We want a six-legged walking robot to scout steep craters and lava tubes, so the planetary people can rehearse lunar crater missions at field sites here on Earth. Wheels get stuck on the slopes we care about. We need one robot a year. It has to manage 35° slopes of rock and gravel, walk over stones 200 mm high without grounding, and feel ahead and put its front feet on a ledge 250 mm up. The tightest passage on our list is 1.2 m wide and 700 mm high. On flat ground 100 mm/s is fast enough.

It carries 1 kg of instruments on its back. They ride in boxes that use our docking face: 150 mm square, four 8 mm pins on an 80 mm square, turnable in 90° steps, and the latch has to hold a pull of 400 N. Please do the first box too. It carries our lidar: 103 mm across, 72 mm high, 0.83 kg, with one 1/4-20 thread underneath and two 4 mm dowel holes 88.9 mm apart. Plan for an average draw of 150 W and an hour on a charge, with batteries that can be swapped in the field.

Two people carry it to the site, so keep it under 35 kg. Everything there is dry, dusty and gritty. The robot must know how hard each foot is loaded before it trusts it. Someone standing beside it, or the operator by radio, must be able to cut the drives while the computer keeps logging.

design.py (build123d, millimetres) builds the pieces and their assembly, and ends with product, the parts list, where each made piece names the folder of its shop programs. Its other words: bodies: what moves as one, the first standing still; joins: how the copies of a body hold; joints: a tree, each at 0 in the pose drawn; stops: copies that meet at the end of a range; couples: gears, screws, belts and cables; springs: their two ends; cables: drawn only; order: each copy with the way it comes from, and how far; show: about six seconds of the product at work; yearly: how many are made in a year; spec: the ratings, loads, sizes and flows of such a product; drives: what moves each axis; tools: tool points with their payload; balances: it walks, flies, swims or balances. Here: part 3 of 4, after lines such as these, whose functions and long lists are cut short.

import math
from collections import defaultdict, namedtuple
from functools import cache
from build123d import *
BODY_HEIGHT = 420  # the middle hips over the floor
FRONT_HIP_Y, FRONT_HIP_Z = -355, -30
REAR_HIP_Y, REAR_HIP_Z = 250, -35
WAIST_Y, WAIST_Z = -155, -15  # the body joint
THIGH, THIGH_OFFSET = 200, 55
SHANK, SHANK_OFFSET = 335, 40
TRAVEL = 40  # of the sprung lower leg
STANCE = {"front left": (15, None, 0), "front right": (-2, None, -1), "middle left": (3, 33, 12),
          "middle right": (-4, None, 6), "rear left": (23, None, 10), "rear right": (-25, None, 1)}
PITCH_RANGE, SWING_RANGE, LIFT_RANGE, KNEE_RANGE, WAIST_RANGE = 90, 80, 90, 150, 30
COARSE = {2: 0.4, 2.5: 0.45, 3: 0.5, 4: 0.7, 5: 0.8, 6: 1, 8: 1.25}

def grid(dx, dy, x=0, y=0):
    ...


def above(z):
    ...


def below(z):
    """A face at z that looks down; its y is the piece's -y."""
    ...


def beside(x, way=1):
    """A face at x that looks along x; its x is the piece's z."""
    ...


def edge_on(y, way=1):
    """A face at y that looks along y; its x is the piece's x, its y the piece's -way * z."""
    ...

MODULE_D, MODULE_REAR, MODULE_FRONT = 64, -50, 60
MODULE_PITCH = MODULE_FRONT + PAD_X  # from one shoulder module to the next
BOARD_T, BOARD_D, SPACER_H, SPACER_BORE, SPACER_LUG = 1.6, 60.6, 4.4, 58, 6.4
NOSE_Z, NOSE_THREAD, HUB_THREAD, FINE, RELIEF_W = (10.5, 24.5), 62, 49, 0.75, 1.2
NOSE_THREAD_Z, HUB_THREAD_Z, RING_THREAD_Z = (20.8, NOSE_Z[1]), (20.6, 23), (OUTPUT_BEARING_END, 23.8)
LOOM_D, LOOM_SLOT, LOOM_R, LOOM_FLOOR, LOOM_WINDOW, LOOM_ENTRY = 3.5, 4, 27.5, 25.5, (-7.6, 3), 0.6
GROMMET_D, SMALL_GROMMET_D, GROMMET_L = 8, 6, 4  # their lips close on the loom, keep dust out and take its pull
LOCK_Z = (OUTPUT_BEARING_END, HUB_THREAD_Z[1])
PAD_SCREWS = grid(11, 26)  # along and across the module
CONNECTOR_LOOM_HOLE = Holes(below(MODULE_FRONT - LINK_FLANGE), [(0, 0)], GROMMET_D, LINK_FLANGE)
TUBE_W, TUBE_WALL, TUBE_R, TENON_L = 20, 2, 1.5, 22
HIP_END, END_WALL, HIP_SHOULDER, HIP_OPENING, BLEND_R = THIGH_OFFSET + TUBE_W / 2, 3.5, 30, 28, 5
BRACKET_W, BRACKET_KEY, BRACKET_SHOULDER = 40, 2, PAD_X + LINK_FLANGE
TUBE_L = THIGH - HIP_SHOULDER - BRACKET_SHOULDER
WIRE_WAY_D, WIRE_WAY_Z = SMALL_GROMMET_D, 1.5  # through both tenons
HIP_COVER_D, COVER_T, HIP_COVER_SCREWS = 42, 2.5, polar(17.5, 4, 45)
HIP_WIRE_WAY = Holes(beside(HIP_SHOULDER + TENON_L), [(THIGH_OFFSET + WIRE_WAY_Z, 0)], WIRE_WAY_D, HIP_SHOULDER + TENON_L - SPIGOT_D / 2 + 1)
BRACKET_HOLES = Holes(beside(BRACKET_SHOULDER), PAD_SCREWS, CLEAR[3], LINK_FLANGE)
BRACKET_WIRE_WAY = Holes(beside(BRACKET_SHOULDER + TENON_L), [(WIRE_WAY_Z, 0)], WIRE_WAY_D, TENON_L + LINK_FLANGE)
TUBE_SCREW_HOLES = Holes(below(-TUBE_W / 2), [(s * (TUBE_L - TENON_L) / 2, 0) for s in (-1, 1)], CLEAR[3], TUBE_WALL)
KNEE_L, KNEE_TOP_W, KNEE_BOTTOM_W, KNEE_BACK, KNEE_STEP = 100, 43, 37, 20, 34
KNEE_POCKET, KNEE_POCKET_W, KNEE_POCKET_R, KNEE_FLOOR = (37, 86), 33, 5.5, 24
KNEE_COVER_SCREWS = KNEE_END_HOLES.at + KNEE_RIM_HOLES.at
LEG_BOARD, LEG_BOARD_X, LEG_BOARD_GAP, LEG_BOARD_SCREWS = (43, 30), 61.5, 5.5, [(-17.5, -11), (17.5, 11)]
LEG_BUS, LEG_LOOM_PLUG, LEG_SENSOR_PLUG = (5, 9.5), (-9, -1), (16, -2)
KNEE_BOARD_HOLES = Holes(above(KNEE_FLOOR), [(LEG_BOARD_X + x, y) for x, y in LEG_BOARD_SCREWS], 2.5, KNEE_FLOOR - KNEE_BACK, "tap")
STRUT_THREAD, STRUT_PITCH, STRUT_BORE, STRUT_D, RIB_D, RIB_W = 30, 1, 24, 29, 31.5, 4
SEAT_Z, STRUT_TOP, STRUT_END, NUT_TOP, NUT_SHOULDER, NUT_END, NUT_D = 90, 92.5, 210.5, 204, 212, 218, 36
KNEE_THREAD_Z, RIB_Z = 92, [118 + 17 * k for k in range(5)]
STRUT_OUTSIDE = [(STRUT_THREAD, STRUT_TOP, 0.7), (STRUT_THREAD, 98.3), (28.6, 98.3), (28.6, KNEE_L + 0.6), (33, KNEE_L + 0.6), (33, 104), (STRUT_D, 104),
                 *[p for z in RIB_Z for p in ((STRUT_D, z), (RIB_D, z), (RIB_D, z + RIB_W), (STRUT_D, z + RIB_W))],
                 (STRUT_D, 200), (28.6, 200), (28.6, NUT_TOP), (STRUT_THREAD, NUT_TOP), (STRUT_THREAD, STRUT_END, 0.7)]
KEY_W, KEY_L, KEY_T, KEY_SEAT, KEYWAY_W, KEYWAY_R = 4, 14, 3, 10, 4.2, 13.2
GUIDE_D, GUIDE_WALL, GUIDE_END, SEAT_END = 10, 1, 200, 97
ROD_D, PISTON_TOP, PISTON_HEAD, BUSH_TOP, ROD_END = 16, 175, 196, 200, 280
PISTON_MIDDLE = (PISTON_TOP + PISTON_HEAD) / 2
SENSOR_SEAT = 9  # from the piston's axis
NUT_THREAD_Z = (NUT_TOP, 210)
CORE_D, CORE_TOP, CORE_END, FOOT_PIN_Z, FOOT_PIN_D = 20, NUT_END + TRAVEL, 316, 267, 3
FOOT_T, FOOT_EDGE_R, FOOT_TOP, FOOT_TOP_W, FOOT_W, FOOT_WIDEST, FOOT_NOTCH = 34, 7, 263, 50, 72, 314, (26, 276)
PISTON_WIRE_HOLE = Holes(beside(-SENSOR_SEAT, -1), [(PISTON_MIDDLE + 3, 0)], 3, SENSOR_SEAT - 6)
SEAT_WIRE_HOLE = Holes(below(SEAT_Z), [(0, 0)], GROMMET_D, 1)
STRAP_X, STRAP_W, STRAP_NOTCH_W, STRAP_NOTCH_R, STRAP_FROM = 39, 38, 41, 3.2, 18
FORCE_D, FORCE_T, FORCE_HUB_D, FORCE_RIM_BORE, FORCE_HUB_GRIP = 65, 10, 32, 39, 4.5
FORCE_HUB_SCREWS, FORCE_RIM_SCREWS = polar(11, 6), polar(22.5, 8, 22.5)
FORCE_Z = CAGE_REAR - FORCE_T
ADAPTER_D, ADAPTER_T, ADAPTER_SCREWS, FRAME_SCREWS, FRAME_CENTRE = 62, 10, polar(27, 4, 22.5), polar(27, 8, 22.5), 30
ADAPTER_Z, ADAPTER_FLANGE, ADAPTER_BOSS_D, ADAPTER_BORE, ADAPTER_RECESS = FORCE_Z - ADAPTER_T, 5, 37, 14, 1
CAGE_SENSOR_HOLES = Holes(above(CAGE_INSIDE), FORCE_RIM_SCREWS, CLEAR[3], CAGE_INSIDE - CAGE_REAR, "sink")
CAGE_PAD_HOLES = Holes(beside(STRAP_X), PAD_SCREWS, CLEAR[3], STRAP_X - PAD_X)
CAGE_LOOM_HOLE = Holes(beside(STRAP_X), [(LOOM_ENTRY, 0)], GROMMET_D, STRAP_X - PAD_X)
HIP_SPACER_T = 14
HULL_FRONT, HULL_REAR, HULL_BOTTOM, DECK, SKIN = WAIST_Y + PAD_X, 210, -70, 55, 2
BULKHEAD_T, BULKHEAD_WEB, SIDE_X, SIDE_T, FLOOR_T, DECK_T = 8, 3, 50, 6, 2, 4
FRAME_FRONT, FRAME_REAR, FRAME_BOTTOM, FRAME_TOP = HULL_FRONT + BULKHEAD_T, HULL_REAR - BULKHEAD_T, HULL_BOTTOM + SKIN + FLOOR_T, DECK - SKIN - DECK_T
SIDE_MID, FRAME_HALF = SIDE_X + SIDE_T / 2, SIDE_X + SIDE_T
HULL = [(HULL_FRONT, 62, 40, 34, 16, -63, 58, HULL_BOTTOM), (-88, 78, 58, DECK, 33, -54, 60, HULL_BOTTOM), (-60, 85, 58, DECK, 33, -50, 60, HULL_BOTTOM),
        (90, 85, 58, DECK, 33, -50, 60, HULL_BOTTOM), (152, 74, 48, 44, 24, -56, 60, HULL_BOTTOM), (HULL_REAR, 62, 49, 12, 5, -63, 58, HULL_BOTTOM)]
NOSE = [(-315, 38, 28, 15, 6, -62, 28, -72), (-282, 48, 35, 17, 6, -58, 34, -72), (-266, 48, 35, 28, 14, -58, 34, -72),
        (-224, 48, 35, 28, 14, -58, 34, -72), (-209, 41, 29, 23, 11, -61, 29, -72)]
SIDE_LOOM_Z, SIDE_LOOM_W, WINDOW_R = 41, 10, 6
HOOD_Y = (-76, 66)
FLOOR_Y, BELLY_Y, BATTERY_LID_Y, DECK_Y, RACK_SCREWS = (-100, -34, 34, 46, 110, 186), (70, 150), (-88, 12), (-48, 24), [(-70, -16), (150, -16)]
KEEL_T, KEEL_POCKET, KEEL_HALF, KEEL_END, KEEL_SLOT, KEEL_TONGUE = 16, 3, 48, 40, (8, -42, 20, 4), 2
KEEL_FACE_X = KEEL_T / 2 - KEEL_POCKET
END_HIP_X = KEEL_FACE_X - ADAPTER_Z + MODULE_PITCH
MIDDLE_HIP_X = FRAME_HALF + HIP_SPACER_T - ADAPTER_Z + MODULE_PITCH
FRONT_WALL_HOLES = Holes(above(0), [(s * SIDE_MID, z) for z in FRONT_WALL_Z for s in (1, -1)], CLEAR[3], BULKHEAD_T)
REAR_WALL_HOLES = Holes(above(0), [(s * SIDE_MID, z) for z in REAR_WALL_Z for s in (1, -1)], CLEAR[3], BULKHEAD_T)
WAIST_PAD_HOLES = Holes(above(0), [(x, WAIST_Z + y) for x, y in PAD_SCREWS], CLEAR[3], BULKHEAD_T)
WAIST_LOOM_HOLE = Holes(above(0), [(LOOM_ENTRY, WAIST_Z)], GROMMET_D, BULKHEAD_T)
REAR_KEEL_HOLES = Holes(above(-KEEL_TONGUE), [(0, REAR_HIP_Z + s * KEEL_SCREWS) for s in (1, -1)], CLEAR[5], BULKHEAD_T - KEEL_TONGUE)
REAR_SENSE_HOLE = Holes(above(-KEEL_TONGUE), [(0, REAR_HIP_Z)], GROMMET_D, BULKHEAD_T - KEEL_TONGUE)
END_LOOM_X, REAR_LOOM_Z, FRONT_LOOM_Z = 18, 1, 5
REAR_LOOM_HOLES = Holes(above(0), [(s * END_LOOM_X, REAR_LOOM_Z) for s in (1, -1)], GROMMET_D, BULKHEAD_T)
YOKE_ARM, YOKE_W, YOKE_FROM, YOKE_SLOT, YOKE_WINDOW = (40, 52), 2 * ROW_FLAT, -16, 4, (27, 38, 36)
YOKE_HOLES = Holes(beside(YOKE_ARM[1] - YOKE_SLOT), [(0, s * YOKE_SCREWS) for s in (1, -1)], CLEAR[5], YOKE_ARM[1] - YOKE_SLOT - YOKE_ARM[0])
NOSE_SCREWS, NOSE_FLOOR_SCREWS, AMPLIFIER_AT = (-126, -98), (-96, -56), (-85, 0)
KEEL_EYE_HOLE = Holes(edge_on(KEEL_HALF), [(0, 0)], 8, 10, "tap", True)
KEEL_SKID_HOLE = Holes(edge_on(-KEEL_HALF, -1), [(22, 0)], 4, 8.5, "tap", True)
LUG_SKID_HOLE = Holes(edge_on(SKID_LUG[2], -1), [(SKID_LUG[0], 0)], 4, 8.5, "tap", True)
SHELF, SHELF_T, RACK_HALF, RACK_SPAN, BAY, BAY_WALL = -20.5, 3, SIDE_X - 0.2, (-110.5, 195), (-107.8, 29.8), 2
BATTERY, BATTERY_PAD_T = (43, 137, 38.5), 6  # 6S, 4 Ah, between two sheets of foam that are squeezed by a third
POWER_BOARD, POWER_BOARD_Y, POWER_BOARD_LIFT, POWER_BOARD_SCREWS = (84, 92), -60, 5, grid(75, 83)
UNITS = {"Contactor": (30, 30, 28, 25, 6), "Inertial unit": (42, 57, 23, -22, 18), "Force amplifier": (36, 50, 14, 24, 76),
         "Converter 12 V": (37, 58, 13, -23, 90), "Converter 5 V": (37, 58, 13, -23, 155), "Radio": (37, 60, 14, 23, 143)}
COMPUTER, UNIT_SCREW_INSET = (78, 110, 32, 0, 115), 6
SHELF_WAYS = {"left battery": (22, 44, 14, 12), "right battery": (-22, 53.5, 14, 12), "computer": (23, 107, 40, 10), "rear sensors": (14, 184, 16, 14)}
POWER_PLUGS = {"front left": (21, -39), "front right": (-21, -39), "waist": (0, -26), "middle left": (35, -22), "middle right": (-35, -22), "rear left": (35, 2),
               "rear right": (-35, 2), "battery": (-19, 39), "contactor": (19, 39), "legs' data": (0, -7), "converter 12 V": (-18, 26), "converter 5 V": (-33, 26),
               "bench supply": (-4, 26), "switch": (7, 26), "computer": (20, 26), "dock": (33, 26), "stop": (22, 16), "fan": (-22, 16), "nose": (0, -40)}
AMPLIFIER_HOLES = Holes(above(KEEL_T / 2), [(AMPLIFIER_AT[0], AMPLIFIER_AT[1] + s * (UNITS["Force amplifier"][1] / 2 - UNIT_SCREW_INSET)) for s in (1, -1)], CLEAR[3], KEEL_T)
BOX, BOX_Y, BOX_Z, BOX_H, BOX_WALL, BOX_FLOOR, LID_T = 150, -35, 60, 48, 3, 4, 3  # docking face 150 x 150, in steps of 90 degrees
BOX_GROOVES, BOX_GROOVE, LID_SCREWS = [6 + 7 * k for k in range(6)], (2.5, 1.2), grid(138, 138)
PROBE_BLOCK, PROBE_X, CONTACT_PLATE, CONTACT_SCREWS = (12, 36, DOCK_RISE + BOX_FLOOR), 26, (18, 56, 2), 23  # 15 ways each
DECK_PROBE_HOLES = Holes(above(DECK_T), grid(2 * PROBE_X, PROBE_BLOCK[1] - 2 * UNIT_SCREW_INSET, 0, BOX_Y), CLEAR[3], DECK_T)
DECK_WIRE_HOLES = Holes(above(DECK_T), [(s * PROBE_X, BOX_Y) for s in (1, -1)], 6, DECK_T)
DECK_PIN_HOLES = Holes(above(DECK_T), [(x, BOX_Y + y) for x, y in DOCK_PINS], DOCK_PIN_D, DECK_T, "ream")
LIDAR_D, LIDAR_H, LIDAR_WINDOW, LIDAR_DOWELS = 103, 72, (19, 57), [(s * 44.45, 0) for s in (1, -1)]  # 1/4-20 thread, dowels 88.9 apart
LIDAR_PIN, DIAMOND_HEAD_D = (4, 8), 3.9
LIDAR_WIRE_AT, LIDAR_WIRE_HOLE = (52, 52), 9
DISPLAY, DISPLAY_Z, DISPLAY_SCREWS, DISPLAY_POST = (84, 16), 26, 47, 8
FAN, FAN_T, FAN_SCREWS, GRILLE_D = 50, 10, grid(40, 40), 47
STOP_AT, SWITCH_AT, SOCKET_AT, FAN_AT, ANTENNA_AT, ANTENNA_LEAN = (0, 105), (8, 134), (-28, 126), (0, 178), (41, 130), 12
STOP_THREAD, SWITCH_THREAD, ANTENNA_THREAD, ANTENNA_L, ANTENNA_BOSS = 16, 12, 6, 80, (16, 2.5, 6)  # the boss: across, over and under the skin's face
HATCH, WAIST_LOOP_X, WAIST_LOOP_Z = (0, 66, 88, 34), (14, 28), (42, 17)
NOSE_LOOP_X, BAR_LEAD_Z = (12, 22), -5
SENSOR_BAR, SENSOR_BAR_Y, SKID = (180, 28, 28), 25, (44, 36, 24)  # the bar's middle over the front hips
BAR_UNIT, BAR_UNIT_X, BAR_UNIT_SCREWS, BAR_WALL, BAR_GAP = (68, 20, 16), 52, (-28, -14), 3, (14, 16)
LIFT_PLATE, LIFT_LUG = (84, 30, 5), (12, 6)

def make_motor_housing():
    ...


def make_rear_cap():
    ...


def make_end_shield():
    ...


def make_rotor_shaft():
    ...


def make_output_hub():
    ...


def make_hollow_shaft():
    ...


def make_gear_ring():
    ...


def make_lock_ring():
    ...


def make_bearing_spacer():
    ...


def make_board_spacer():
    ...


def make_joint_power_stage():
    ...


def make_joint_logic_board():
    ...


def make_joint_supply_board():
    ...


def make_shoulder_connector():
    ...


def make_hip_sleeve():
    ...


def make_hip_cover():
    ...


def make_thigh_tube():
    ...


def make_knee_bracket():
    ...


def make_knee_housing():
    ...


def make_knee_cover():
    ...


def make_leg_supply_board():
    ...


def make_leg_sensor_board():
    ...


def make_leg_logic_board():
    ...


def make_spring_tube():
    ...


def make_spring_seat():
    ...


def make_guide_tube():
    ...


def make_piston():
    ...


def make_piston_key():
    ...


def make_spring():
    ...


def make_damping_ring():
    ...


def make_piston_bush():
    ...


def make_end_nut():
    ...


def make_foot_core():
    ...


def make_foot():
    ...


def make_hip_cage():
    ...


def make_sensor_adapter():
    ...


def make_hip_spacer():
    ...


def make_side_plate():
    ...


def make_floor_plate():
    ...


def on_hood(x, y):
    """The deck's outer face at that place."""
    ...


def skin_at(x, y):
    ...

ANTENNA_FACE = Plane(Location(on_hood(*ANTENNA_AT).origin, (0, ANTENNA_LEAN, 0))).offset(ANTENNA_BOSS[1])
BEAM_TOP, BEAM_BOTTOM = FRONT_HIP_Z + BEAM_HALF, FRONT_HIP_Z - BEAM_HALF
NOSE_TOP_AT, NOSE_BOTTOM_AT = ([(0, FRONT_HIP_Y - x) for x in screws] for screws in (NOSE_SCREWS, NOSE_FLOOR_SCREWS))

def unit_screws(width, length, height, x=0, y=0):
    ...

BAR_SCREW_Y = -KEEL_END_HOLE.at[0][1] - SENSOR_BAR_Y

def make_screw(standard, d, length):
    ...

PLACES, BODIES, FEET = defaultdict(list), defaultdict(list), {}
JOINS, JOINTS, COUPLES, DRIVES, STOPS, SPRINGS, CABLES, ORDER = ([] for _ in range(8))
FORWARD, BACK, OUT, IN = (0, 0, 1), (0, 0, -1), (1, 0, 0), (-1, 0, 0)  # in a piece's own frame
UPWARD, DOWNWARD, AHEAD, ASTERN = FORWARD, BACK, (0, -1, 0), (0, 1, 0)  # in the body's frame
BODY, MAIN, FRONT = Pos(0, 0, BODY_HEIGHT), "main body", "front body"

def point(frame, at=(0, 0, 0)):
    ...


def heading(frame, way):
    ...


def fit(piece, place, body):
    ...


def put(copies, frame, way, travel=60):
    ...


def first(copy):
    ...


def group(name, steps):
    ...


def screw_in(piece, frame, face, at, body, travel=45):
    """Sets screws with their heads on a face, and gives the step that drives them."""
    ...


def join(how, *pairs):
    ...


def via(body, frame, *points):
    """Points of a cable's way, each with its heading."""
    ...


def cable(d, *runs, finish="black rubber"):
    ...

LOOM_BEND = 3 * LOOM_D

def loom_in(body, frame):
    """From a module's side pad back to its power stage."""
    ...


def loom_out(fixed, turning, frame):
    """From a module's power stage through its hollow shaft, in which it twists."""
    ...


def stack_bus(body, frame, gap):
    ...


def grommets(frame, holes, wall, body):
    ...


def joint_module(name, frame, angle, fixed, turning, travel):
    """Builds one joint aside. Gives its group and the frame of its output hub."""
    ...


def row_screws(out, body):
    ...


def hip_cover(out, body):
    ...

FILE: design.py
def lower_leg(leg, knee):
    """Builds the sprung lower leg aside, from the frame of the knee's hub."""
    shank, foot, down = f"{leg} shank", f"{leg} foot", knee * Pos(0, 0, SHANK_OFFSET) * Rot(0, 90, 0)
    housing = fit("Knee housing", knee, shank)
    tube, seat, guide, bush, nut = (fit(piece, down, shank) for piece in ("Spring tube", "Spring seat", "Guide tube", "Piston bush", "End nut"))
    piston, core, rubber = (fit(piece, down, foot) for piece in ("Piston", "Foot core", "Foot"))
    key = fit("Piston key", down * beside(KEY_SEAT).location * Pos(PISTON_MIDDLE, 0), foot)
    sensor = fit("Travel sensor", down * beside(-SENSOR_SEAT, -1).location * Pos(PISTON_MIDDLE, 0), foot)
    pin = fit("Foot pin", down * edge_on(-CORE_D / 2).location * Pos(0, -FOOT_PIN_Z), foot)
    spring, foam, wiper = (fit(piece, down * Pos(0, 0, z), body) for piece, z, body in (("Spring", SEAT_END, shank), ("Damping ring", PISTON_HEAD, foot), ("Wiper", NUT_SHOULDER, shank)))
    join("glue", (guide, seat), (sensor, piston), (foam, piston))
    join("press", (wiper, nut), (pin, core))
    join("overmould", (rubber, core))
    stack, levels = [], [KNEE_FLOOR + k * (LEG_BOARD_GAP + BOARD_T) for k in range(4)]
    for piece, z in zip(("Leg logic board", "Leg sensor board", "Leg supply board"), levels):
        stack += [put([fit("Board post", knee * Pos(x, y, z), shank) for x, y in KNEE_BOARD_HOLES.at], knee, FORWARD, 40),
                  put(fit(piece, knee * Pos(LEG_BOARD_X, 0, z + LEG_BOARD_GAP), shank), knee, FORWARD, 40)]
    guide_set = group(f"{leg} guide set", [first(seat), put(guide, down, FORWARD, 10), grommets(down, SEAT_WIRE_HOLE, seat, shank)])
    piston_set = group(f"{leg} piston set", [first(piston), put(key, down, OUT, 6), put(sensor, down, IN, 6), put(foam, down, FORWARD, 88)])
    nut_set = group(f"{leg} nut set", [first(nut), put(wiper, down, BACK, 14)])
    foot_set = group(f"{leg} foot set", [first(core), put(rubber, down, FORWARD, 60)])
    steps = [first(housing), *stack, screw_in("Cap screw M2.5x25", knee, above(levels[-1]), KNEE_BOARD_HOLES.at, shank),
             put(guide_set, down, FORWARD, 14), put(tube, down, FORWARD, 112), put(spring, down, FORWARD, 118), put(piston_set, down, FORWARD, 40),
             put(bush, down, FORWARD, 84), put(nut_set, down, FORWARD, 80), put(foot_set, down, FORWARD, 26), put(pin, down, (0, 1, 0), 30)]
    slide = f"{leg} spring"
    JOINTS.append({"name": slide, "type": "slide", "on": shank, "moves": foot, "at": point(down, (0, 0, BUSH_TOP)), "axis": heading(down, BACK), "range": [0, TRAVEL]})
    STOPS.extend([{"joint": slide, "at": 0, "between": [foam, bush]}, {"joint": slide, "at": TRAVEL, "between": [core, nut]}])
    SPRINGS.append({"copy": spring, "from": [shank, point(down, (0, 0, SEAT_END))], "to": [foot, point(down, (0, 0, PISTON_TOP))]})
    FEET[leg] = {"on": rubber, "at": point(down, (0, 0, SHANK))}
    # The travel sensor's flat lead runs down beside the guide tube, turns below it, and comes up inside it
    hole, turn = PISTON_WIRE_HOLE.at[0][0], GUIDE_END + TRAVEL / 2 + 4  # the loop rolls at half the piston's speed
    cable(0.8, via(foot, down, ((-SENSOR_SEAT, 0, hole - 0.6), OUT), ((-5.8, 0, hole + 2.6), FORWARD), ((-5.8, 0, turn), FORWARD),
                   ((-1.8, 0, turn + 4), OUT), ((2.2, 0, turn), BACK)),
          via(shank, down, ((2.2, 0, GUIDE_END - 2), BACK), ((0, 0, SEAT_Z), BACK)), via(shank, knee, ((LEG_BOARD_X + LEG_SENSOR_PLUG[0], LEG_SENSOR_PLUG[1], levels[2]), (-1, 0, -1))), finish="grey rubber")
    for z in levels[1:3]:
        stack_bus(shank, knee * Pos(LEG_BOARD_X + LEG_BUS[0], LEG_BUS[1], z), LEG_BOARD_GAP)
    return group(f"{leg} lower leg", steps), levels[-1]


def standing_lift(hip_z, lean):
    """The thigh's angle over level that sets the sole on the floor."""
    lean = math.radians(abs(lean))
    drop = (SHANK - FOOT_EDGE_R) * math.cos(lean) + (FOOT_T / 2 - FOOT_EDGE_R) * math.sin(lean) + FOOT_EDGE_R
    return math.degrees(math.asin((drop + MODULE_PITCH - BODY_HEIGHT - hip_z) / THIGH))


def leg(name, pitch_frame, side, hip_z, trunk):
    """Builds one leg aside, from the frame of its pitch module; side is 1 on the left and -1 on the right."""
    swing, lift, lean = STANCE[name]
    lift = standing_lift(hip_z, lean) if lift is None else lift
    bend = 90 + lift - lean
    upper, lower, thigh, shank = (f"{name} {link}" for link in ("upper shoulder", "lower shoulder", "thigh", "shank"))
    onward = Pos(0, 0, MODULE_PITCH) * Rot(0, 90, 0)
    pitch_module, pitch_out = joint_module(f"{name} pitch", pitch_frame, 180, trunk, upper, (-PITCH_RANGE, PITCH_RANGE))
    swing_frame = pitch_out * onward
    swing_module, swing_out = joint_module(f"{name} swing", swing_frame, -side * (90 + swing), upper, lower, [side * (swing + s * SWING_RANGE) for s in (1, -1)])
    lift_frame = swing_out * onward
    lift_module, hip = joint_module(f"{name} lift", lift_frame, side * (lift - 90), lower, thigh, [side * (s * LIFT_RANGE - lift) for s in (1, -1)])
    knee_frame = hip * Pos(THIGH, 0, THIGH_OFFSET) * Rot(0, 0, 180)
    knee_module, knee = joint_module(f"{name} knee", knee_frame, 180 - side * bend, thigh, shank, (side * bend, side * (bend - KNEE_RANGE)))
    strut, board_top = lower_leg(name, knee)

    def connector(out, body):
        copy = fit("Shoulder connector", out, body)
        return [put(copy, out, BACK, 14), grommets(out, CONNECTOR_LOOM_HOLE, copy, body), screw_in("Cap screw M3x10", out, CONNECTOR_LOOM_HOLE.face, PAD_SCREWS, body, 40)]

    sleeve, bracket = fit("Hip sleeve", hip, thigh), fit("Knee bracket", knee_frame, thigh)
    tube_frame = hip * Pos(HIP_SHOULDER + TUBE_L / 2, 0, THIGH_OFFSET)
    tube = fit("Thigh tube", tube_frame, thigh)
    join("glue", (tube, sleeve), (tube, bracket))
    sleeve_set = group(f"{name} sleeve set", [first(sleeve), grommets(hip, HIP_WIRE_WAY, sleeve, thigh)])
    thigh_set = group(f"{name} thigh set", [
        first(knee_module), put(bracket, knee_frame, OUT, 8), screw_in("Cap screw M3x10", knee_frame, BRACKET_HOLES.face, PAD_SCREWS, thigh, 35),
        grommets(knee_frame, BRACKET_WIRE_WAY, bracket, thigh), put(tube, hip, IN, 28), put(sleeve_set, hip, IN, 28),
        screw_in("Button screw M3x6", tube_frame, TUBE_SCREW_HOLES.face, TUBE_SCREW_HOLES.at, thigh, 10),
        put(strut, knee, FORWARD, 36), row_screws(knee, shank), put(fit("Knee cover", knee * Pos(0, 0, MODULE_FRONT), shank), knee, FORWARD, 8),
        screw_in("Button screw M2.5x6", knee, above(MODULE_FRONT + COVER_T), KNEE_COVER_SCREWS, shank, 10)])
    steps = [first(lift_module), *connector(swing_out, lower), put(swing_module, swing_out, BACK, 30), row_screws(swing_out, lower),
             *connector(pitch_out, upper), put(pitch_module, pitch_out, BACK, 30), row_screws(pitch_out, upper),
             put(thigh_set, hip, FORWARD, 30), row_screws(hip, thigh), *hip_cover(hip, thigh)]

    way = THIGH_OFFSET + WIRE_WAY_Z
    cable(LOOM_D, loom_out(trunk, upper, pitch_frame), loom_in(upper, swing_frame))
    cable(LOOM_D, loom_out(upper, lower, swing_frame), loom_in(lower, lift_frame))
    cable(LOOM_D, loom_out(lower, thigh, lift_frame), via(thigh, hip, ((0, 0, way - 13), FORWARD), ((13, 0, way), OUT), ((THIGH - BRACKET_SHOULDER - TENON_L, 0, way), OUT)), loom_in(thigh, knee_frame))
    duct = MODULE_FRONT - 1.5
    cable(LOOM_D, loom_out(thigh, shank, knee_frame), via(shank, knee, ((0, 0, duct - 12), FORWARD), ((12, 0, duct), OUT), ((KNEE_POCKET[0], 0, duct), OUT), ((LEG_BOARD_X + LEG_LOOM_PLUG[0], LEG_LOOM_PLUG[1], board_top), BACK)))
    return group(f"{name} leg", steps)


def hip_mount(name, frame, trunk, bolt):
    """Force sensor and cage on the frame."""
    sensor, cage = frame * Pos(0, 0, FORCE_Z), fit("Hip cage", frame, trunk)
    return [put(fit("Sensor adapter", frame, trunk), frame, FORWARD, 20), screw_in(bolt, frame, above(ADAPTER_Z + ADAPTER_FLANGE), ADAPTER_SCREWS, trunk),
            put(fit("Force sensor", sensor, trunk), frame, FORWARD, 10), screw_in("Cap screw M4x12", sensor, above(FORCE_HUB_GRIP), FORCE_HUB_SCREWS, trunk, 20),
            put(cage, frame, FORWARD, 10), grommets(frame, CAGE_LOOM_HOLE, cage, trunk), screw_in("Sunk screw M3x8", frame, CAGE_SENSOR_HOLES.face, FORCE_RIM_SCREWS, trunk, 70)]

def robot():
    main, nose = MAIN, FRONT
    BODIES[main]
    front_wall = BODY * Plane((0, HULL_FRONT, 0), (1, 0, 0), AHEAD).location
    rear_wall = BODY * Plane((0, HULL_REAR, 0), (-1, 0, 0), ASTERN).location
    front_keel = BODY * Plane((0, FRONT_HIP_Y, FRONT_HIP_Z), AHEAD, IN).location
    rear_keel = BODY * Plane((0, REAR_HIP_Y, REAR_HIP_Z), ASTERN, OUT).location
    waist_frame = BODY * Plane((0, WAIST_Y, WAIST_Z), ASTERN, OUT).location
    waist_module, waist_hub = joint_module("waist", waist_frame, -90, main, nose, (-WAIST_RANGE, WAIST_RANGE))
    waist = waist_hub * Rot(0, 0, -90)

    # The rack with the electrics
    shelf_steps = [first(shelf := fit("Rack", BODY, main)), put(fit("Computer", BODY * Pos(*COMPUTER[3:], SHELF - SHELF_T) * Rot(0, 180, 0), main), BODY, DOWNWARD),
                   screw_in("Sunk screw M3x8", BODY, above(SHELF), unit_screws(*COMPUTER), main)]
    shelf_steps[1:1] = [put([fit(name, BODY * Pos(*unit[3:], SHELF), main) for name, unit in UNITS.items()], BODY, UPWARD),
                        screw_in("Sunk screw M3x8", BODY, below(SHELF - SHELF_T), [(x, -y) for unit in UNITS.values() for x, y in unit_screws(*unit)], main, 55)]
    board = BODY * Pos(0, POWER_BOARD_Y, SHELF + POWER_BOARD_LIFT)
    rack = group("rack set", [*shelf_steps, put(fit("Power board", board, main), BODY, UPWARD, 20), screw_in("Tapping screw 2.9x9.5", board, above(BOARD_T), POWER_BOARD_SCREWS, main)])

    # The frame
    front_set = group("front wall set", [first(waist_module), put(wall := fit("Front bulkhead", front_wall, main), BODY, ASTERN, 10),
                                         grommets(front_wall, WAIST_LOOM_HOLE._replace(face=below(-BULKHEAD_T), at=[(LOOM_ENTRY, -WAIST_Z)]), wall, main),
                                         screw_in("Cap screw M3x14", front_wall, below(-BULKHEAD_T), [(x, -y) for x, y in WAIST_PAD_HOLES.at], main)])
    rear_set = group("rear wall set", [first(wall := fit("Rear bulkhead", rear_wall, main)), grommets(rear_wall, REAR_LOOM_HOLES, wall, main),
                                       grommets(rear_wall, REAR_SENSE_HOLE._replace(face=below(-BULKHEAD_T), at=[(0, -REAR_HIP_Z)]), wall, main), put(fit("Rear keel", rear_keel, main), BODY, ASTERN, 10),
                                       screw_in("Cap screw M5x16", rear_wall, below(-BULKHEAD_T), [(x, -y) for x, y in REAR_KEEL_HOLES.at], main)])
    deck = BODY * Pos(0, 0, FRAME_TOP)
    plate, latch = fit("Docking plate", deck, main), fit("Latch bolt", deck * Pos(0, BOX_Y, DECK_T), main)
    pins = [fit("Docking pin", deck * Pos(x, y, DECK_T), main) for x, y in DECK_PIN_HOLES.at]
    join("glue", *[(pin, plate) for pin in (*pins, latch)])  # retaining compound; the collars and the head bear the load
    deck_set = group("docking set", [first(plate), put(pins, BODY, UPWARD, 10), put(latch, BODY, DOWNWARD, 20),
                                     put([fit("Probe block", deck * Pos(x, y, DECK_T), main) for x, y in DECK_WIRE_HOLES.at], BODY, UPWARD, 10),
                                     screw_in("Cap screw M3x10", deck, below(0), [(x, -y) for x, y in DECK_PROBE_HOLES.at], main)])
    steps = [first(rack)]
    for s in (1, -1):
        steps += [put(fit("Side plate", BODY * Plane((s * SIDE_MID, 0, 0), ASTERN, OUT).location, main), BODY, (s, 0, 0), 10),
                  screw_in("Tapping screw 2.9x13", BODY, beside(s * FRAME_HALF, s), [(z, -s * y) for y, z in RACK_SCREWS], main)]
    steps += [put(rear_set, BODY, ASTERN, 20), screw_in("Cap screw M3x16", rear_wall, Plane.XY, REAR_WALL_HOLES.at, main),
              put(front_set, BODY, AHEAD, 20), screw_in("Cap screw M3x16", front_wall, Plane.XY, FRONT_WALL_HOLES.at, main),
              put(deck_set, BODY, UPWARD, 20), screw_in("Button screw M3x10", deck, above(DECK_T), [(s * SIDE_MID, y) for y in DECK_Y for s in (1, -1)], main)]

    # The front body
    amplifier = front_keel * Pos(*AMPLIFIER_AT, KEEL_T / 2)
    keel_set = group("front keel set", [
        first(fit("Front keel", front_keel, nose)), put(fit("Waist yoke", waist, nose), BODY, ASTERN, 10),
        screw_in("Cap screw M5x20", waist, beside(YOKE_ARM[0], -1), YOKE_HOLES.at, nose, 28),
        put(fit("Force amplifier", amplifier, nose), front_keel, FORWARD, 10), screw_in("Cap screw M3x20", front_keel, below(-KEEL_T / 2), AMPLIFIER_HOLES.at, nose)])
    steps += [put(keel_set, waist, FORWARD, 90), row_screws(waist_hub, nose), *hip_cover(waist, nose)]

    # Hips
    hips = {}
    for row, x, y, z, trunk in (("front", END_HIP_X, FRONT_HIP_Y, FRONT_HIP_Z, nose), ("middle", MIDDLE_HIP_X, 0, 0, main), ("rear", END_HIP_X, REAR_HIP_Y, REAR_HIP_Z, main)):
        for hand, s in (("left", 1), ("right", -1)):
            name, frame = f"{row} {hand}", BODY * Plane((s * (x - MODULE_PITCH), y, z), UPWARD, (s, 0, 0)).location
            hips[name] = (frame, s, z, trunk)
            if row == "middle":
                steps.append(put(fit("Hip spacer", frame * Pos(0, 0, ADAPTER_Z - HIP_SPACER_T), trunk), frame, FORWARD, 10))
            steps += hip_mount(name, frame, trunk, "Cap screw M4x25" if row == "middle" else "Cap screw M4x12")
    for name, (frame, s, z, trunk) in hips.items():
        steps += [put(leg(name, frame, s, z, trunk), frame, FORWARD, 65), screw_in("Cap screw M3x12", frame, CAGE_PAD_HOLES.face, PAD_SCREWS, trunk, 16)]

    # Floor and covers
    steps += [put(fit("Floor plate", BODY * Pos(0, 0, FRAME_BOTTOM - FLOOR_T), main), BODY, DOWNWARD, 20),
              screw_in("Button screw M3x8", BODY, below(FRAME_BOTTOM - FLOOR_T), [(s * SIDE_MID, -y) for y in FLOOR_Y for s in (1, -1)], main),
              put(fit("Belly", BODY, main), BODY, DOWNWARD, 90),
              screw_in("Button screw M3x10", BODY, below(HULL_BOTTOM), [(s * SIDE_MID, -y) for y in BELLY_Y for s in (1, -1)], main)]
    hood_steps = [first(fit("Hood", BODY, main))]
    for piece, nut, face, grip in (("Stop button", "Panel nut M16", on_hood(*STOP_AT), skin_at(*STOP_AT)), ("Main switch", "Panel nut M12", on_hood(*SWITCH_AT), skin_at(*SWITCH_AT)),
                                   ("Supply socket", "Panel nut M12", on_hood(*SOCKET_AT), skin_at(*SOCKET_AT)), ("Antenna", "Panel nut M6", ANTENNA_FACE, sum(ANTENNA_BOSS[1:]))):
        frame = BODY * face.location
        hood_steps += [put(fit(piece, frame, main), frame, FORWARD, 25), put(fit(nut, frame * Pos(0, 0, -grip), main), frame, BACK, 25)]
    fan = BODY * on_hood(*FAN_AT).location
    hood_steps += [put(fit("Fan", fan * Pos(0, 0, -skin_at(*FAN_AT)), main), fan, BACK, 20), screw_in("Tapping screw 2.9x9.5", fan, Plane.XY, FAN_SCREWS, main)]
    steps += [put(group("hood set", hood_steps), BODY, UPWARD, 80), screw_in("Button screw M3x12", BODY, above(DECK), [(s * SIDE_MID, y) for y in HOOD_Y for s in (1, -1)], main),
              put(fit("Nose hood", BODY, nose), BODY, UPWARD), screw_in("Cap screw M3x10", BODY, above(BEAM_TOP + 4), NOSE_TOP_AT, nose),
              put(fit("Nose belly", BODY, nose), BODY, DOWNWARD, 75), screw_in("Button screw M3x8", BODY, below(BEAM_BOTTOM - SKIN), [(x, -y) for x, y in NOSE_BOTTOM_AT], nose)]

    # Fittings on the front keel
    lifting = front_keel * KEEL_EYE_HOLE.face.location * Rot(0, 0, 90)
    steps += [put(fit("Lifting plate", lifting, nose), BODY, UPWARD, 20), put(fit("Eye bolt", lifting * Pos(0, 0, LIFT_PLATE[2]) * Rot(0, 0, -25), nose), BODY, UPWARD, 20)]
    for hole in (KEEL_SKID_HOLE, LUG_SKID_HOLE):
        skid = front_keel * hole.face.location * Pos(*hole.at[0]) * Rot(180, 0, 0)
        steps += [put(fit("Skid", skid, nose), BODY, DOWNWARD, 20), screw_in("Cap screw M4x12", skid, below(-5), [(0, 0)], nose, 25)]
    bar = BODY * Plane((0, FRONT_HIP_Y - KEEL_END, FRONT_HIP_Z + SENSOR_BAR_Y), OUT, AHEAD).location
    units = [fit(piece, bar * Rot(0, 0, turn) * Pos(BAR_UNIT_X, 0, SENSOR_BAR[2] - BAR_WALL), nose) for piece, turn in (("Stereo camera", 0), ("Lamp", 180))]
    bar_set = group("sensor bar set", [first(fit("Sensor bar", bar, nose)), put(units, bar, BACK, 35),
                                       screw_in("Button screw M3x8", bar, above(SENSOR_BAR[2]), [(s * (BAR_UNIT_X + x), 0) for s in (1, -1) for x in BAR_UNIT_SCREWS], nose)])
    washer = bar * Pos(0, BAR_SCREW_Y, SENSOR_BAR[2] - BAR_GAP[1])
    steps += [put(bar_set, bar, FORWARD, 15), put(fit("Bar washer", washer, nose), bar, FORWARD, 20), screw_in("Cap screw M5x20", washer, above(1), [(0, 0)], nose)]

    # The payload box with the lidar
    box = BODY * Pos(0, BOX_Y, BOX_Z)
    lid, screen = box * Pos(0, 0, BOX_H), box * Plane((0, BOX / 2 - BOX_WALL - DISPLAY_POST, DISPLAY_Z), IN, ASTERN).location
    box_set = group("box set", [
        first(fit("Payload box", box, main)), put([fit("Contact plate", box * Pos(s * PROBE_X, 0, BOX_FLOOR), main) for s in (1, -1)], box, UPWARD),
        screw_in("Tapping screw 2.9x9.5", box, above(BOX_FLOOR + CONTACT_PLATE[2]), grid(2 * PROBE_X, 2 * CONTACT_SCREWS), main, 55),
        {"put": [fit("Display", screen, main)], "path": [[0, -14, 0], [0, 0, 45]]},
        {"put": [fit("Tapping screw 2.9x9.5", screen * below(-BOARD_T).location * Pos(s * DISPLAY_SCREWS, 0), main) for s in (1, -1)], "path": [[0, -14, 0], [0, 0, 45]]}])
    cover = fit("Box lid", lid, main)
    dowels = [fit(piece, lid * Pos(x, y), main) for piece, (x, y) in zip(("Lidar dowel", "Diamond pin"), LIDAR_DOWELS)]
    join("press", *[(dowel, cover) for dowel in dowels])
    lidar = [fit(piece, lid * Pos(0, 0, LID_T), main) for piece in ("Lidar", "Lidar window")]
    lid_set = group("lidar set", [first(cover), put(dowels, lid, UPWARD, 10), put(lidar, lid, UPWARD, 10), screw_in("Lidar screw", lid, below(0), [(0, 0)], main)])
    steps += [put(box_set, box, UPWARD, 15), put(fit("Latch washer", box * Pos(0, 0, BOX_FLOOR), main), box, UPWARD),
              screw_in("Cap screw M6x12", box, above(BOX_FLOOR + 1.6), [(0, 0)], main, 60),
              put(lid_set, box, UPWARD, 15), screw_in("Tapping screw 2.9x9.5", lid, above(LID_T), LID_SCREWS, main)]

    # The batteries go in last, behind a lid of their own
    bay, battery_lid = BODY * Pos(0, sum(BAY) / 2, 0), fit("Battery lid", BODY * Pos(0, 0, HULL_BOTTOM - FLOOR_T), main)
    upper_pad, lower_pad = (fit("Battery pad", bay * Pos(0, 0, z), main) for z in (SHELF - SHELF_T - BATTERY_PAD_T, HULL_BOTTOM))
    join("glue", (upper_pad, shelf), (lower_pad, battery_lid))
    steps += [put(upper_pad, BODY, DOWNWARD), put([fit("Battery", bay * Pos(s * (BATTERY[0] + 0.5) / 2, 0, FRAME_BOTTOM), main) for s in (1, -1)], BODY, DOWNWARD),
              put(group("battery lid set", [first(battery_lid), put(lower_pad, BODY, UPWARD, 10)]), BODY, DOWNWARD, 15),
              screw_in("Button screw M3x12", BODY, below(HULL_BOTTOM - FLOOR_T), [(s * SIDE_MID, -y) for y in BATTERY_LID_Y for s in (1, -1)], main)]
    ORDER.extend(steps)
    wiring(hips, waist_frame, front_keel, bar, box)


def wiring(hips, waist_frame, front_keel, bar, box):
    """The cables in and between the two bodies."""
    def run(*points):
        return via(MAIN, BODY, *points)

    def plug(name):
        return POWER_PLUGS[name][0], POWER_BOARD_Y + POWER_PLUGS[name][1], SHELF + POWER_BOARD_LIFT + BOARD_T

    def aside(at, dx):
        return at[0] + dx, *at[1:]

    def top(unit, dx=0, dy=0):
        return UNITS[unit][3] + dx, UNITS[unit][4] + dy, SHELF + UNITS[unit][2]

    def port(k):
        return SHELF_WAYS["computer"][0] + 4.5 * (k - 3.5), SHELF_WAYS["computer"][1], SHELF - SHELF_T

    def rise(at, toward, level, radius=10):
        """Up from a plug, and level toward another place."""
        way = Vector(toward[0] - at[0], toward[1] - at[1]).normalized()
        return [(at, UPWARD), ((at[0] + radius * way.X, at[1] + radius * way.Y, level), tuple(way))]

    def fall(source, at, level, radius=10):
        return [(p, tuple(-v for v in way)) for p, way in rise(at, source, level, radius)[::-1]]

    def hop(d, start, end, level, finish="black rubber"):
        cable(d, run(*rise(start, end, level, 3 * d), *fall(start, end, level, 3 * d)), finish=finish)

    def over_waist(s, k, dz=0):
        """A slack loop from the hood to the front body, which gives as the waist bends."""
        x0, x1 = s * WAIST_LOOP_X[k], s * NOSE_LOOP_X[k]
        return (run(((x0, HULL_FRONT + 24, WAIST_LOOP_Z[0] + dz), AHEAD), ((x0, HULL_FRONT + 4, WAIST_LOOP_Z[0] + dz), AHEAD), ((x0 + 6 * s * k, WAIST_Y, 78 - 12 * k + dz), AHEAD))
                + via(FRONT, BODY, ((x1, NOSE[-1][0] + 6, WAIST_LOOP_Z[1] + dz), AHEAD), ((x1, NOSE[-1][0] - 12, WAIST_LOOP_Z[1] + dz), AHEAD)))

    def through_nose(s, z):
        return via(FRONT, BODY, ((s * END_LOOM_X, NOSE[0][0] + 22, z), AHEAD), ((s * END_LOOM_X, NOSE[0][0] - 1, z), AHEAD))

    def over_sensor(s):
        """Along the front keel, clear of the force sensor's rim."""
        return via(FRONT, BODY, ((s * (KEEL_FACE_X + ADAPTER_FLANGE + 3), FRONT_HIP_Y, FRONT_HIP_Z + FORCE_D / 2 + 4), AHEAD))

    amplifier = "Force amplifier"
    for name, (frame, s, z, trunk) in hips.items():
        x, y = frame.position.X, frame.position.Y
        sensor = via(trunk, frame, ((0, 0, FORCE_Z), BACK), ((0, 0, ADAPTER_Z + 3), BACK))
        if name.startswith("front"):
            way = run((plug(name), UPWARD), ((s * WAIST_LOOP_X[0], plug(name)[1] + 12, 25), UPWARD)) + over_waist(s, 0) + through_nose(s, FRONT_LOOM_Z)
            way += via(trunk, BODY, ((x - 18 * s, y + 18, z + STRAP_X + 22), (s, -0.8, 0)))
            cable(2, sensor, via(trunk, front_keel, ((-12, 2 * s, 0), IN), ((-46, 2 * s, 0), IN), ((AMPLIFIER_AT[0] + UNITS[amplifier][0] / 2, 6 * s, KEEL_T), IN)))
        elif name.startswith("middle"):
            way = run(*rise(plug(name), (s * 30, 0), 30), ((s * (SIDE_X - 6), 0, SIDE_LOOM_Z), (s, 0, 0)), ((s * (HULL[2][1] - 5), 0, SIDE_LOOM_Z), (s, 0, 0)), ((x - 16 * s, 0, STRAP_X + 16), (s, 0, 0)))
            cable(2, sensor, run(((s * (SIDE_X + 3), 0, 0), (-s, 0, 0)), ((s * (SIDE_X - 3.5), 0, 7), UPWARD), ((s * (SIDE_X - 6), 8, 14), ASTERN), *fall((s * SIDE_X, 0), top(amplifier, 6 * s, -18), 14, 7)))
        else:
            way = run(*rise(plug(name), (s * 33, 0), 19), ((s * 30, 90, 19), ASTERN), ((s * END_LOOM_X, 165, REAR_LOOM_Z), ASTERN), ((s * END_LOOM_X, HULL_REAR + 1, REAR_LOOM_Z), ASTERN),
                      ((x - 18 * s, y - 16, z + STRAP_X + 22), (s, 0.8, 0)))
            hole = SHELF_WAYS["rear sensors"]
            up = (hole[0] + 3 * s - 2, hole[1], SHELF)
            cable(2, sensor, run(((0, y - 12, z + 1.2 * s), AHEAD), ((0, FRAME_REAR - 2, z + 1.2 * s), AHEAD), *rise(up, top(amplifier), 6, 7), *fall(up, top(amplifier, 3 * s - 12, 18), 6, 7)))
        cable(LOOM_D, way, loom_in(trunk, frame))
    cable(LOOM_D, run((plug("waist"), UPWARD), ((0, plug("waist")[1] - LOOM_BEND, 10), AHEAD), ((0, plug("waist")[1] - 2 * LOOM_BEND, WAIST_Z + LOOM_BEND), DOWNWARD)), loom_in(MAIN, waist_frame))

    # Batteries, contactor and converters
    tail = (sum(BAY) + BATTERY[1]) / 2
    for hand, s in (("left", 1), ("right", -1)):
        up, z = (*SHELF_WAYS[f"{hand} battery"][:2], SHELF - SHELF_T - 8), FRAME_BOTTOM + BATTERY[2] / 2
        pole, up = aside(plug("battery"), 3.6 * s), aside(up, 2 * s)
        cable(3.5, run(((s * (BATTERY[0] / 2 + 2), tail, z), ASTERN), *rise(up, pole, 13, 12), *fall(up, pole, 13, 12)), finish="red plastic" if s > 0 else "black plastic")
        hop(3.5, aside(plug("contactor"), 3.6 * s), top("Contactor", 3.6 * s - 6, 6), 24, "red plastic")
    link = BATTERY[0] / 2 - 3  # puts the two packs in series
    cable(3.5, run(((link, tail, z), ASTERN), ((0, tail + link, z), IN), ((-link, tail, z), AHEAD)), finish="yellow plastic")
    hop(3.5, plug("converter 12 V"), top("Converter 12 V", 10, -20), 12)
    hop(3, plug("converter 5 V"), top("Converter 5 V", 14, -20), 12)

    # Computer, sensors and radio
    hop(4.5, plug("legs' data"), port(0), 18, "grey rubber")
    hop(3, plug("computer"), port(6), 12)
    hop(2, top("Inertial unit", 14, 20), port(1), 24, "grey rubber")
    hop(2, top(amplifier, 4, 12), port(4), 2, "grey rubber")
    hop(2, top("Radio", 8, -14), port(5), 2, "grey rubber")
    cable(2.5, run(*rise(port(7), (44, 0), 27), ((44, 20, 27), AHEAD), ((38, -60, 32), AHEAD)), over_waist(1, 1), via(FRONT, BODY, ((22, NOSE[2][0], 4), (0, -1, -0.5))), through_nose(1, BAR_LEAD_Z),
          over_sensor(1), via(FRONT, bar, ((END_LOOM_X, 2, -16), FORWARD), ((END_LOOM_X + 7, 0, SENSOR_BAR[2] - BAR_WALL - BAR_UNIT[2]), FORWARD)))
    cable(2.5, run((plug("nose"), UPWARD), ((-WAIST_LOOP_X[1], -84, 26), UPWARD)), over_waist(-1, 1, 1.4), via(FRONT, BODY, ((-22, NOSE[2][0], 6), (0, -1, -0.5))), through_nose(-1, BAR_LEAD_Z),
          over_sensor(-1), via(FRONT, bar, ((-END_LOOM_X, 2, -16), FORWARD), ((-END_LOOM_X - 7, 0, SENSOR_BAR[2] - BAR_WALL - BAR_UNIT[2]), FORWARD)))
    cable(2.5, run(*rise(port(2), (-20, 0), 28), ((-WAIST_LOOP_X[1], -60, 34), AHEAD)), over_waist(-1, 1, -1.4),
          via(FRONT, front_keel, ((AMPLIFIER_AT[0], UNITS[amplifier][1] / 2, KEEL_T), (0, -1, 0))), finish="grey rubber")

    # The hood's fittings and the stop circuit
    def under(face, depth, dx=0):
        return via(MAIN, BODY * face.location, ((dx, 0, -depth), BACK))

    cable(2, under(on_hood(*STOP_AT), 20, -3), run(((-3, STOP_AT[1] - 14, 22), AHEAD), *fall(STOP_AT, plug("stop"), 22)), finish="yellow plastic")
    cable(2, under(on_hood(*STOP_AT), 20, 3), run((top("Radio", -12, -22), DOWNWARD)), finish="yellow plastic")
    hop(2, top("Radio", 14, -24), top("Contactor", 10, 10), 33, "yellow plastic")
    hop(2, top("Contactor", 10, 4), aside(plug("stop"), 2), 30, "black plastic")
    cable(2.5, under(on_hood(*SWITCH_AT), 18), run(((12, SWITCH_AT[1] - 16, 14), AHEAD), ((20, 50, 25), AHEAD), *fall(SWITCH_AT, plug("switch"), 25)))
    cable(3, under(on_hood(*SOCKET_AT), 18), run(((-38, SOCKET_AT[1] - 18, 12), AHEAD), *fall(SOCKET_AT, plug("bench supply"), 12)))
    cable(2, under(on_hood(*FAN_AT), skin_at(*FAN_AT) + FAN_T, -FAN / 2 + 2), run(((-22, FAN_AT[1] - 22, 8), AHEAD), *fall(FAN_AT, plug("fan"), 9)))
    cable(2, under(ANTENNA_FACE, 21), run((top("Radio", 12, -4), DOWNWARD)))

    # Through the docking face to the lidar
    cable(3, run((plug("dock"), UPWARD), ((PROBE_X, BOX_Y, FRAME_TOP - 8), UPWARD), ((PROBE_X, BOX_Y, FRAME_TOP + DECK_T), UPWARD)))
    cable(3, run(*rise(port(3), (-PROBE_X, BOX_Y), 36), ((-PROBE_X, BOX_Y + 11, 36), AHEAD), ((-PROBE_X, BOX_Y, FRAME_TOP + DECK_T), UPWARD)), finish="grey rubber")
    plate, side = BOX_FLOOR + CONTACT_PLATE[2], LIDAR_D / 2 * math.sqrt(0.5)
    for s in (1, -1):
        x, y = LIDAR_WIRE_AT[0] + 1.2 * s, LIDAR_WIRE_AT[1] - 1.2 * s
        cable(3, via(MAIN, box, ((s * PROBE_X, -8, plate), UPWARD), ((x, y, BOX_H - 6), UPWARD), ((x, y, BOX_H + LID_T + 1), UPWARD), ((side + 1.2 * s, side - 1.2 * s, BOX_H + LID_T + 11), (-1, -1, 0))))
    cable(3, via(MAIN, box, ((PROBE_X, 10, plate), UPWARD), ((PROBE_X, BOX / 2 - BOX_WALL - DISPLAY_POST - BOARD_T, DISPLAY_Z), ASTERN)), finish="grey rubber")


robot()

# ================================================================ the product
ORANGE, BLACK, BARE = "#d2551e anodised aluminium", "#1e1e20 anodised aluminium", "aluminium"
DARK, GREY, BLUE = "#202226 plastic", "#4a4e54 plastic", "#2f7fc8 plastic"
HARD, SOFT, NYLON = "aluminium 7075-T6", "aluminium 6061-T6", "PA12"


def thread(male, d, pitch, start, end):
    return {"male": male, "d": d, "pitch": pitch, "from": list(start), "to": list(end)}


def axial(male, d, pitch, span):
    return thread(male, d, pitch, (0, 0, span[0]), (0, 0, span[1]))


def sockets(at, z=0, depth=7):
    return [thread(False, 3, COARSE[3], (x, y, z), (x, y, z + depth)) for x, y in at]


def made(name, material, finish, **more):
    return name, {"folder": name.lower().replace(" ", "_"), "material": material, "finish": finish, **more}


def bought(name, what, finish=None, material=None, grams=None, **more):
    given = {"finish": finish, "material": material, "grams": grams}
    return name, {"bought": what, **{k: v for k, v in given.items() if v is not None}, **more}


SCREWS = {f"{kind} {'M' * (standard != 'TAPPING')}{d}x{length}": (standard, d, length) for kind, standard, sizes in (
    ("Cap screw", "ISO4762", ((2.5, 25), (2.5, 40), (3, 10), (3, 12), (3, 14), (3, 16), (3, 20), (4, 8), (4, 10), (4, 12), (4, 25), (5, 16), (5, 20), (6, 12))),
    ("Button screw", "ISO7380", ((2.5, 6), (3, 6), (3, 8), (3, 10), (3, 12))), ("Sunk screw", "ISO10642", ((3, 8),)),
    ("Tapping screw", "TAPPING", ((2.9, 9.5), (2.9, 13)))) for d, length in sizes}
MOTOR, GEAR = "frameless brushless motor ILM 50x08, 48 V 140 W, with Hall sensors", "strain wave reducer, size 17, 100:1, short cup (CSD-17-100)"
ROLLERS, LIDAR = "crossed roller bearing 50 x 61 x 5", "lidar, 16 beams, 12 V 8 W"
BOXED = {"Contactor": ("DC contactor 60 V 40 A, coil 12 V with diode", 60), "Inertial unit": ("inertial measurement unit, 5 V 0.6 W", 55),
         "Force amplifier": ("amplifier for force sensors, 12 V 2 W", 40), "Converter 12 V": ("DC converter 48 V to 12 V, 100 W", 75),
         "Converter 5 V": ("DC converter 48 V to 5 V, 30 W", 60), "Radio": ("wireless link with radio stop relay, 5 V 3 W", 45)}
PIECES = dict([
    made("Motor housing", HARD, ORANGE, threads=[axial(False, NOSE_THREAD, FINE, NOSE_THREAD_Z)]), made("Rear cap", SOFT, ORANGE), made("End shield", HARD, BARE),
    made("Rotor shaft", HARD, BARE), made("Output hub", HARD, BARE, threads=[axial(True, HUB_THREAD, FINE, HUB_THREAD_Z)]), made("Hollow shaft", "stainless steel 303", "stainless steel"),
    made("Gear ring", HARD, ORANGE, threads=[axial(True, NOSE_THREAD, FINE, RING_THREAD_Z)]),
    made("Lock ring", HARD, BARE, threads=[axial(False, HUB_THREAD, FINE, LOCK_Z)]), made("Board spacer", NYLON, "white plastic"),
    *[made(name, "FR4", "green plastic") for name in ("Joint power stage", "Joint logic board", "Joint supply board", "Leg supply board", "Leg sensor board", "Leg logic board", "Power board")],
    made("Shoulder connector", HARD, ORANGE), made("Hip sleeve", HARD, ORANGE), made("Hip cover", NYLON, GREY), made("Thigh tube", SOFT, ORANGE), made("Knee bracket", HARD, ORANGE),
    made("Knee housing", HARD, ORANGE, threads=[thread(False, STRUT_THREAD, STRUT_PITCH, (KNEE_L, 0, SHANK_OFFSET), (KNEE_THREAD_Z, 0, SHANK_OFFSET))]), made("Knee cover", NYLON, GREY),
    made("Spring tube", HARD, ORANGE, threads=[axial(True, STRUT_THREAD, STRUT_PITCH, span) for span in ((STRUT_TOP, STRUT_OUTSIDE[1][1]), (NUT_TOP, STRUT_END))]),
    made("Spring seat", HARD, BARE), made("Guide tube", "stainless steel 304", "stainless steel"), made("Piston", HARD, BARE), made("Piston key", "acetal (POM)", "red plastic"),
    made("Spring", "spring steel", "steel"), made("Damping ring", "foam", "white plastic"), made("Piston bush", "acetal (POM)", "white plastic"),
    made("End nut", HARD, ORANGE, threads=[axial(False, STRUT_THREAD, STRUT_PITCH, NUT_THREAD_Z)]), made("Foot core", HARD, ORANGE), made("Foot", "rubber NR", "black rubber"),
    made("Hip cage", HARD, BLACK), made("Sensor adapter", HARD, BLACK), made("Hip spacer", SOFT, BLACK), made("Side plate", SOFT, BARE), made("Floor plate", SOFT, BARE),
    made("Docking plate", SOFT, BARE), made("Docking pin", "stainless steel 303", "stainless steel"), made("Latch bolt", "stainless steel 303", "stainless steel"),
    made("Front bulkhead", SOFT, BLACK), made("Rear bulkhead", SOFT, BLACK), made("Front keel", HARD, BARE), made("Rear keel", HARD, BARE), made("Waist yoke", HARD, ORANGE),
    made("Lifting plate", SOFT, BARE), made("Hood", NYLON, DARK), made("Belly", NYLON, DARK), made("Nose hood", NYLON, DARK), made("Nose belly", NYLON, DARK),
    made("Rack", NYLON, "white plastic"), made("Payload box", NYLON, "#dcdcdc plastic"), made("Box lid", SOFT, BARE), made("Sensor bar", NYLON, BLUE), made("Skid", NYLON, BLUE),
    made("Battery lid", SOFT, BLACK), made("Battery pad", "foam", "black plastic"), made("Bearing spacer", HARD, BARE),
    # Seals, wipers and grommets are drawn at the size of their seats, without the oversize that grips
    *[bought(f"Grommet {d}", f"push-in cable grommet for a hole of {d} mm", "black rubber", "rubber EPDM", 0.2) for d in (GROMMET_D, SMALL_GROMMET_D)],
    *[bought(name, f"{standard} {name.split()[-1]}") for name, (standard, d, length) in SCREWS.items()],
    bought("Stator", MOTOR, "copper", "steel", 58), bought("Magnet ring", MOTOR, "blackened steel", "steel", 18),
    bought("Circular spline", GEAR, "steel", "steel", 48), bought("Flexspline", GEAR, "steel", "steel", 15), bought("Wave generator", GEAR, "steel", "steel", 37),
    bought("Spline pin", "spring pin ISO 8752 3.5x10, 3.9 across before it goes in", "blackened steel", "spring steel", 0.5),
    bought("Rotor bearing inner ring", "BEARING 6802"), bought("Rotor bearing outer ring", "BEARING 6802"),
    bought("Output bearing inner ring", ROLLERS, "steel", "bearing steel", 14), bought("Output bearing outer ring", ROLLERS, "steel", "bearing steel", 18),
    bought("Wave spring", "wave spring 23.6 x 20.4 for a 24 mm bearing, 1.5 high when free, 20 N at 0.8", "steel", "spring steel", 0.4, flexible=True),
    bought("Lip seal", "shaft seal 48 x 55 x 4, NBR", "black rubber", "rubber NBR", 4), bought("O-ring", "ORING 60x1"),
    bought("Encoder ring", "magnet ring with two pole tracks, 30 x 10", "blackened steel", "ferrite", 5), bought("Encoder head", "absolute magnetic angle sensor, 3.3 V", "black plastic", "plastic", 0.2),
    bought("Board post", "nylon spacer 5 x 2.7 x 5.5", "white plastic", "PA6", 0.1), bought("Travel sensor", "optical travel sensor, 3.3 V", "green plastic", "FR4", 0.5),
    bought("Wiper", "rod wiper 16 x 22 x 3, NBR", "black rubber", "rubber NBR", 0.6), bought("Foot pin", "spring pin ISO 8752 3x20, 3.4 across before it goes in", "blackened steel", "spring steel", 0.7), bought("Lidar dowel", "ISO2338 4x8"),
    bought("Diamond pin", f"ground dowel pin 4 m6 x 8 with a diamond head of {DIAMOND_HEAD_D}", "steel", "steel"),
    bought("Force sensor", "flat six-axis force and torque sensor 65 x 10, range 2500 N, 200 N m bending, 100 N m torsion, 5 V", "blackened steel", "stainless steel", 190,
           threads=sockets(FORCE_RIM_SCREWS, FORCE_T, -6)),
    *[bought(name, what, "black plastic", "aluminium", grams, threads=sockets(unit_screws(*UNITS[name][:3]))) for name, (what, grams) in BOXED.items()],
    bought("Computer", "fanless computer with 14 RS-422 ports, 12 V 25 W", "aluminium", "aluminium", 380, threads=sockets(unit_screws(*COMPUTER[:3]))),
    bought("Battery", "lithium polymer battery 22.2 V 4 Ah, with protection and thermistor", "blue plastic", "plastic", 580),
    bought("Probe block", "block of 15 sprung probes, 5 A", "black plastic", "plastic", 9, threads=sockets(unit_screws(*PROBE_BLOCK))),
    bought("Contact plate", "contact plate, 15 ways, 5 A", "gold", "FR4", 4), bought("Bar washer", "ISO7089 M5"), bought("Latch washer", "washer DIN 9021 M6", "stainless steel", "stainless steel", 3),
    bought("Stop button", "emergency stop button 16 mm, 3 A", "red plastic", "plastic", 15, threads=[axial(True, STOP_THREAD, 1, (0, -12))]),
    bought("Main switch", "latching push switch 12 mm, 60 V 3 A", "black plastic", "plastic", 8, threads=[axial(True, SWITCH_THREAD, FINE, (0, -10))]),
    bought("Supply socket", "panel socket 12 mm, 60 V 5 A", "black plastic", "plastic", 9, threads=[axial(True, SWITCH_THREAD, FINE, (0, -10))]),

    bought("Antenna", "rod antenna 2.4 GHz with bulkhead socket", "white plastic", "plastic", 12, threads=[axial(True, ANTENNA_THREAD, FINE, (0, -13))]),
    *[bought(f"Panel nut M{d}", f"panel nut M{d}x{pitch}", "steel", "brass", grams, threads=[axial(False, d, pitch, (0, -2.5))]) for d, pitch, grams in ((16, 1, 2.3), (12, FINE, 1.2), (6, FINE, 0.9))],
    bought("Fan", "fan 50 x 50 x 10, 12 V 1 W", "black plastic", "plastic", 18), bought("Display", "status display, 5 V 0.5 W", "black plastic", "plastic", 22),
    bought("Eye bolt", "eye bolt DIN 580 M8", "zinc steel", "steel", 55, threads=[axial(True, 8, COARSE[8], (0, -13))]),
    bought("Stereo camera", "stereo camera, 5 V 2 W", "black plastic", "aluminium", 45, threads=sockets([(x, 0) for x in BAR_UNIT_SCREWS], 0, -7)),
    bought("Lamp", "LED lamp, 12 V 3 W", "#1c2c70 plastic", "aluminium", 35, threads=sockets([(x, 0) for x in BAR_UNIT_SCREWS], 0, -7)),
    bought("Lidar", LIDAR, "#e2e4e6 paint", "aluminium", 790, threads=[axial(False, 6.35, 1.27, (0, 9))]), bought("Lidar window", LIDAR, "#26363a plastic", "PC", 40),
    bought("Lidar screw", "cap screw 1/4-20 x 3/8", "steel", "steel", 5, threads=[axial(True, 6.35, 1.27, (0, -9.5))])])

if __name__ == "__main__":
    def copies(name, piece):
        return [place * piece for place in PLACES[name]]

    def screws(name):
        return copies(name, make_screw(*SCREWS[name]))

    assembly = Compound(children=[
        *copies("Motor housing", make_motor_housing()),  # Motor housing
        *copies("Rear cap", make_rear_cap()),  # Rear cap
        *copies("End shield", make_end_shield()),  # End shield
        *copies("Rotor shaft", make_rotor_shaft()),  # Rotor shaft
        *copies("Output hub", make_output_hub()),  # Output hub
        *copies("Hollow shaft", make_hollow_shaft()),  # Hollow shaft
        *copies("Gear ring", make_gear_ring()),  # Gear ring
        *copies("Lock ring", make_lock_ring()),  # Lock ring
        *copies("Bearing spacer", make_bearing_spacer()),  # Bearing spacer
        *copies("Board spacer", make_board_spacer()),  # Board spacer
        *copies("Joint power stage", make_joint_power_stage()),  # Joint power stage
        *copies("Joint logic board", make_joint_logic_board()),  # Joint logic board
        *copies("Joint supply board", make_joint_supply_board()),  # Joint supply board
        *copies("Shoulder connector", make_shoulder_connector()),  # Shoulder connector
        *copies("Hip sleeve", make_hip_sleeve()),  # Hip sleeve
        *copies("Hip cover", make_hip_cover()),  # Hip cover
        *copies("Thigh tube", make_thigh_tube()),  # Thigh tube
        *copies("Knee bracket", make_knee_bracket()),  # Knee bracket
        *copies("Knee housing", make_knee_housing()),  # Knee housing
        *copies("Knee cover", make_knee_cover()),  # Knee cover
        *copies("Leg supply board", make_leg_supply_board()),  # Leg supply board
        *copies("Leg sensor board", make_leg_sensor_board()),  # Leg sensor board
        *copies("Leg logic board", make_leg_logic_board()),  # Leg logic board
        *copies("Spring tube", make_spring_tube()),  # Spring tube
        *copies("Spring seat", make_spring_seat()),  # Spring seat
        *copies("Guide tube", make_guide_tube()),  # Guide tube
        *copies("Piston", make_piston()),  # Piston
        *copies("Piston key", make_piston_key()),  # Piston key
        *copies("Spring", make_spring()),  # Spring
        *copies("Damping ring", make_damping_ring()),  # Damping ring
        *copies("Piston bush", make_piston_bush()),  # Piston bush
        *copies("End nut", make_end_nut()),  # End nut
        *copies("Foot core", make_foot_core()),  # Foot core
        *copies("Foot", make_foot()),  # Foot
        *copies("Hip cage", make_hip_cage()),  # Hip cage
        *copies("Sensor adapter", make_sensor_adapter()),  # Sensor adapter
        *copies("Hip spacer", make_hip_spacer()),  # Hip spacer
        *copies("Side plate", make_side_plate()),  # Side plate
        *copies("Floor plate", make_floor_plate()),  # Floor plate
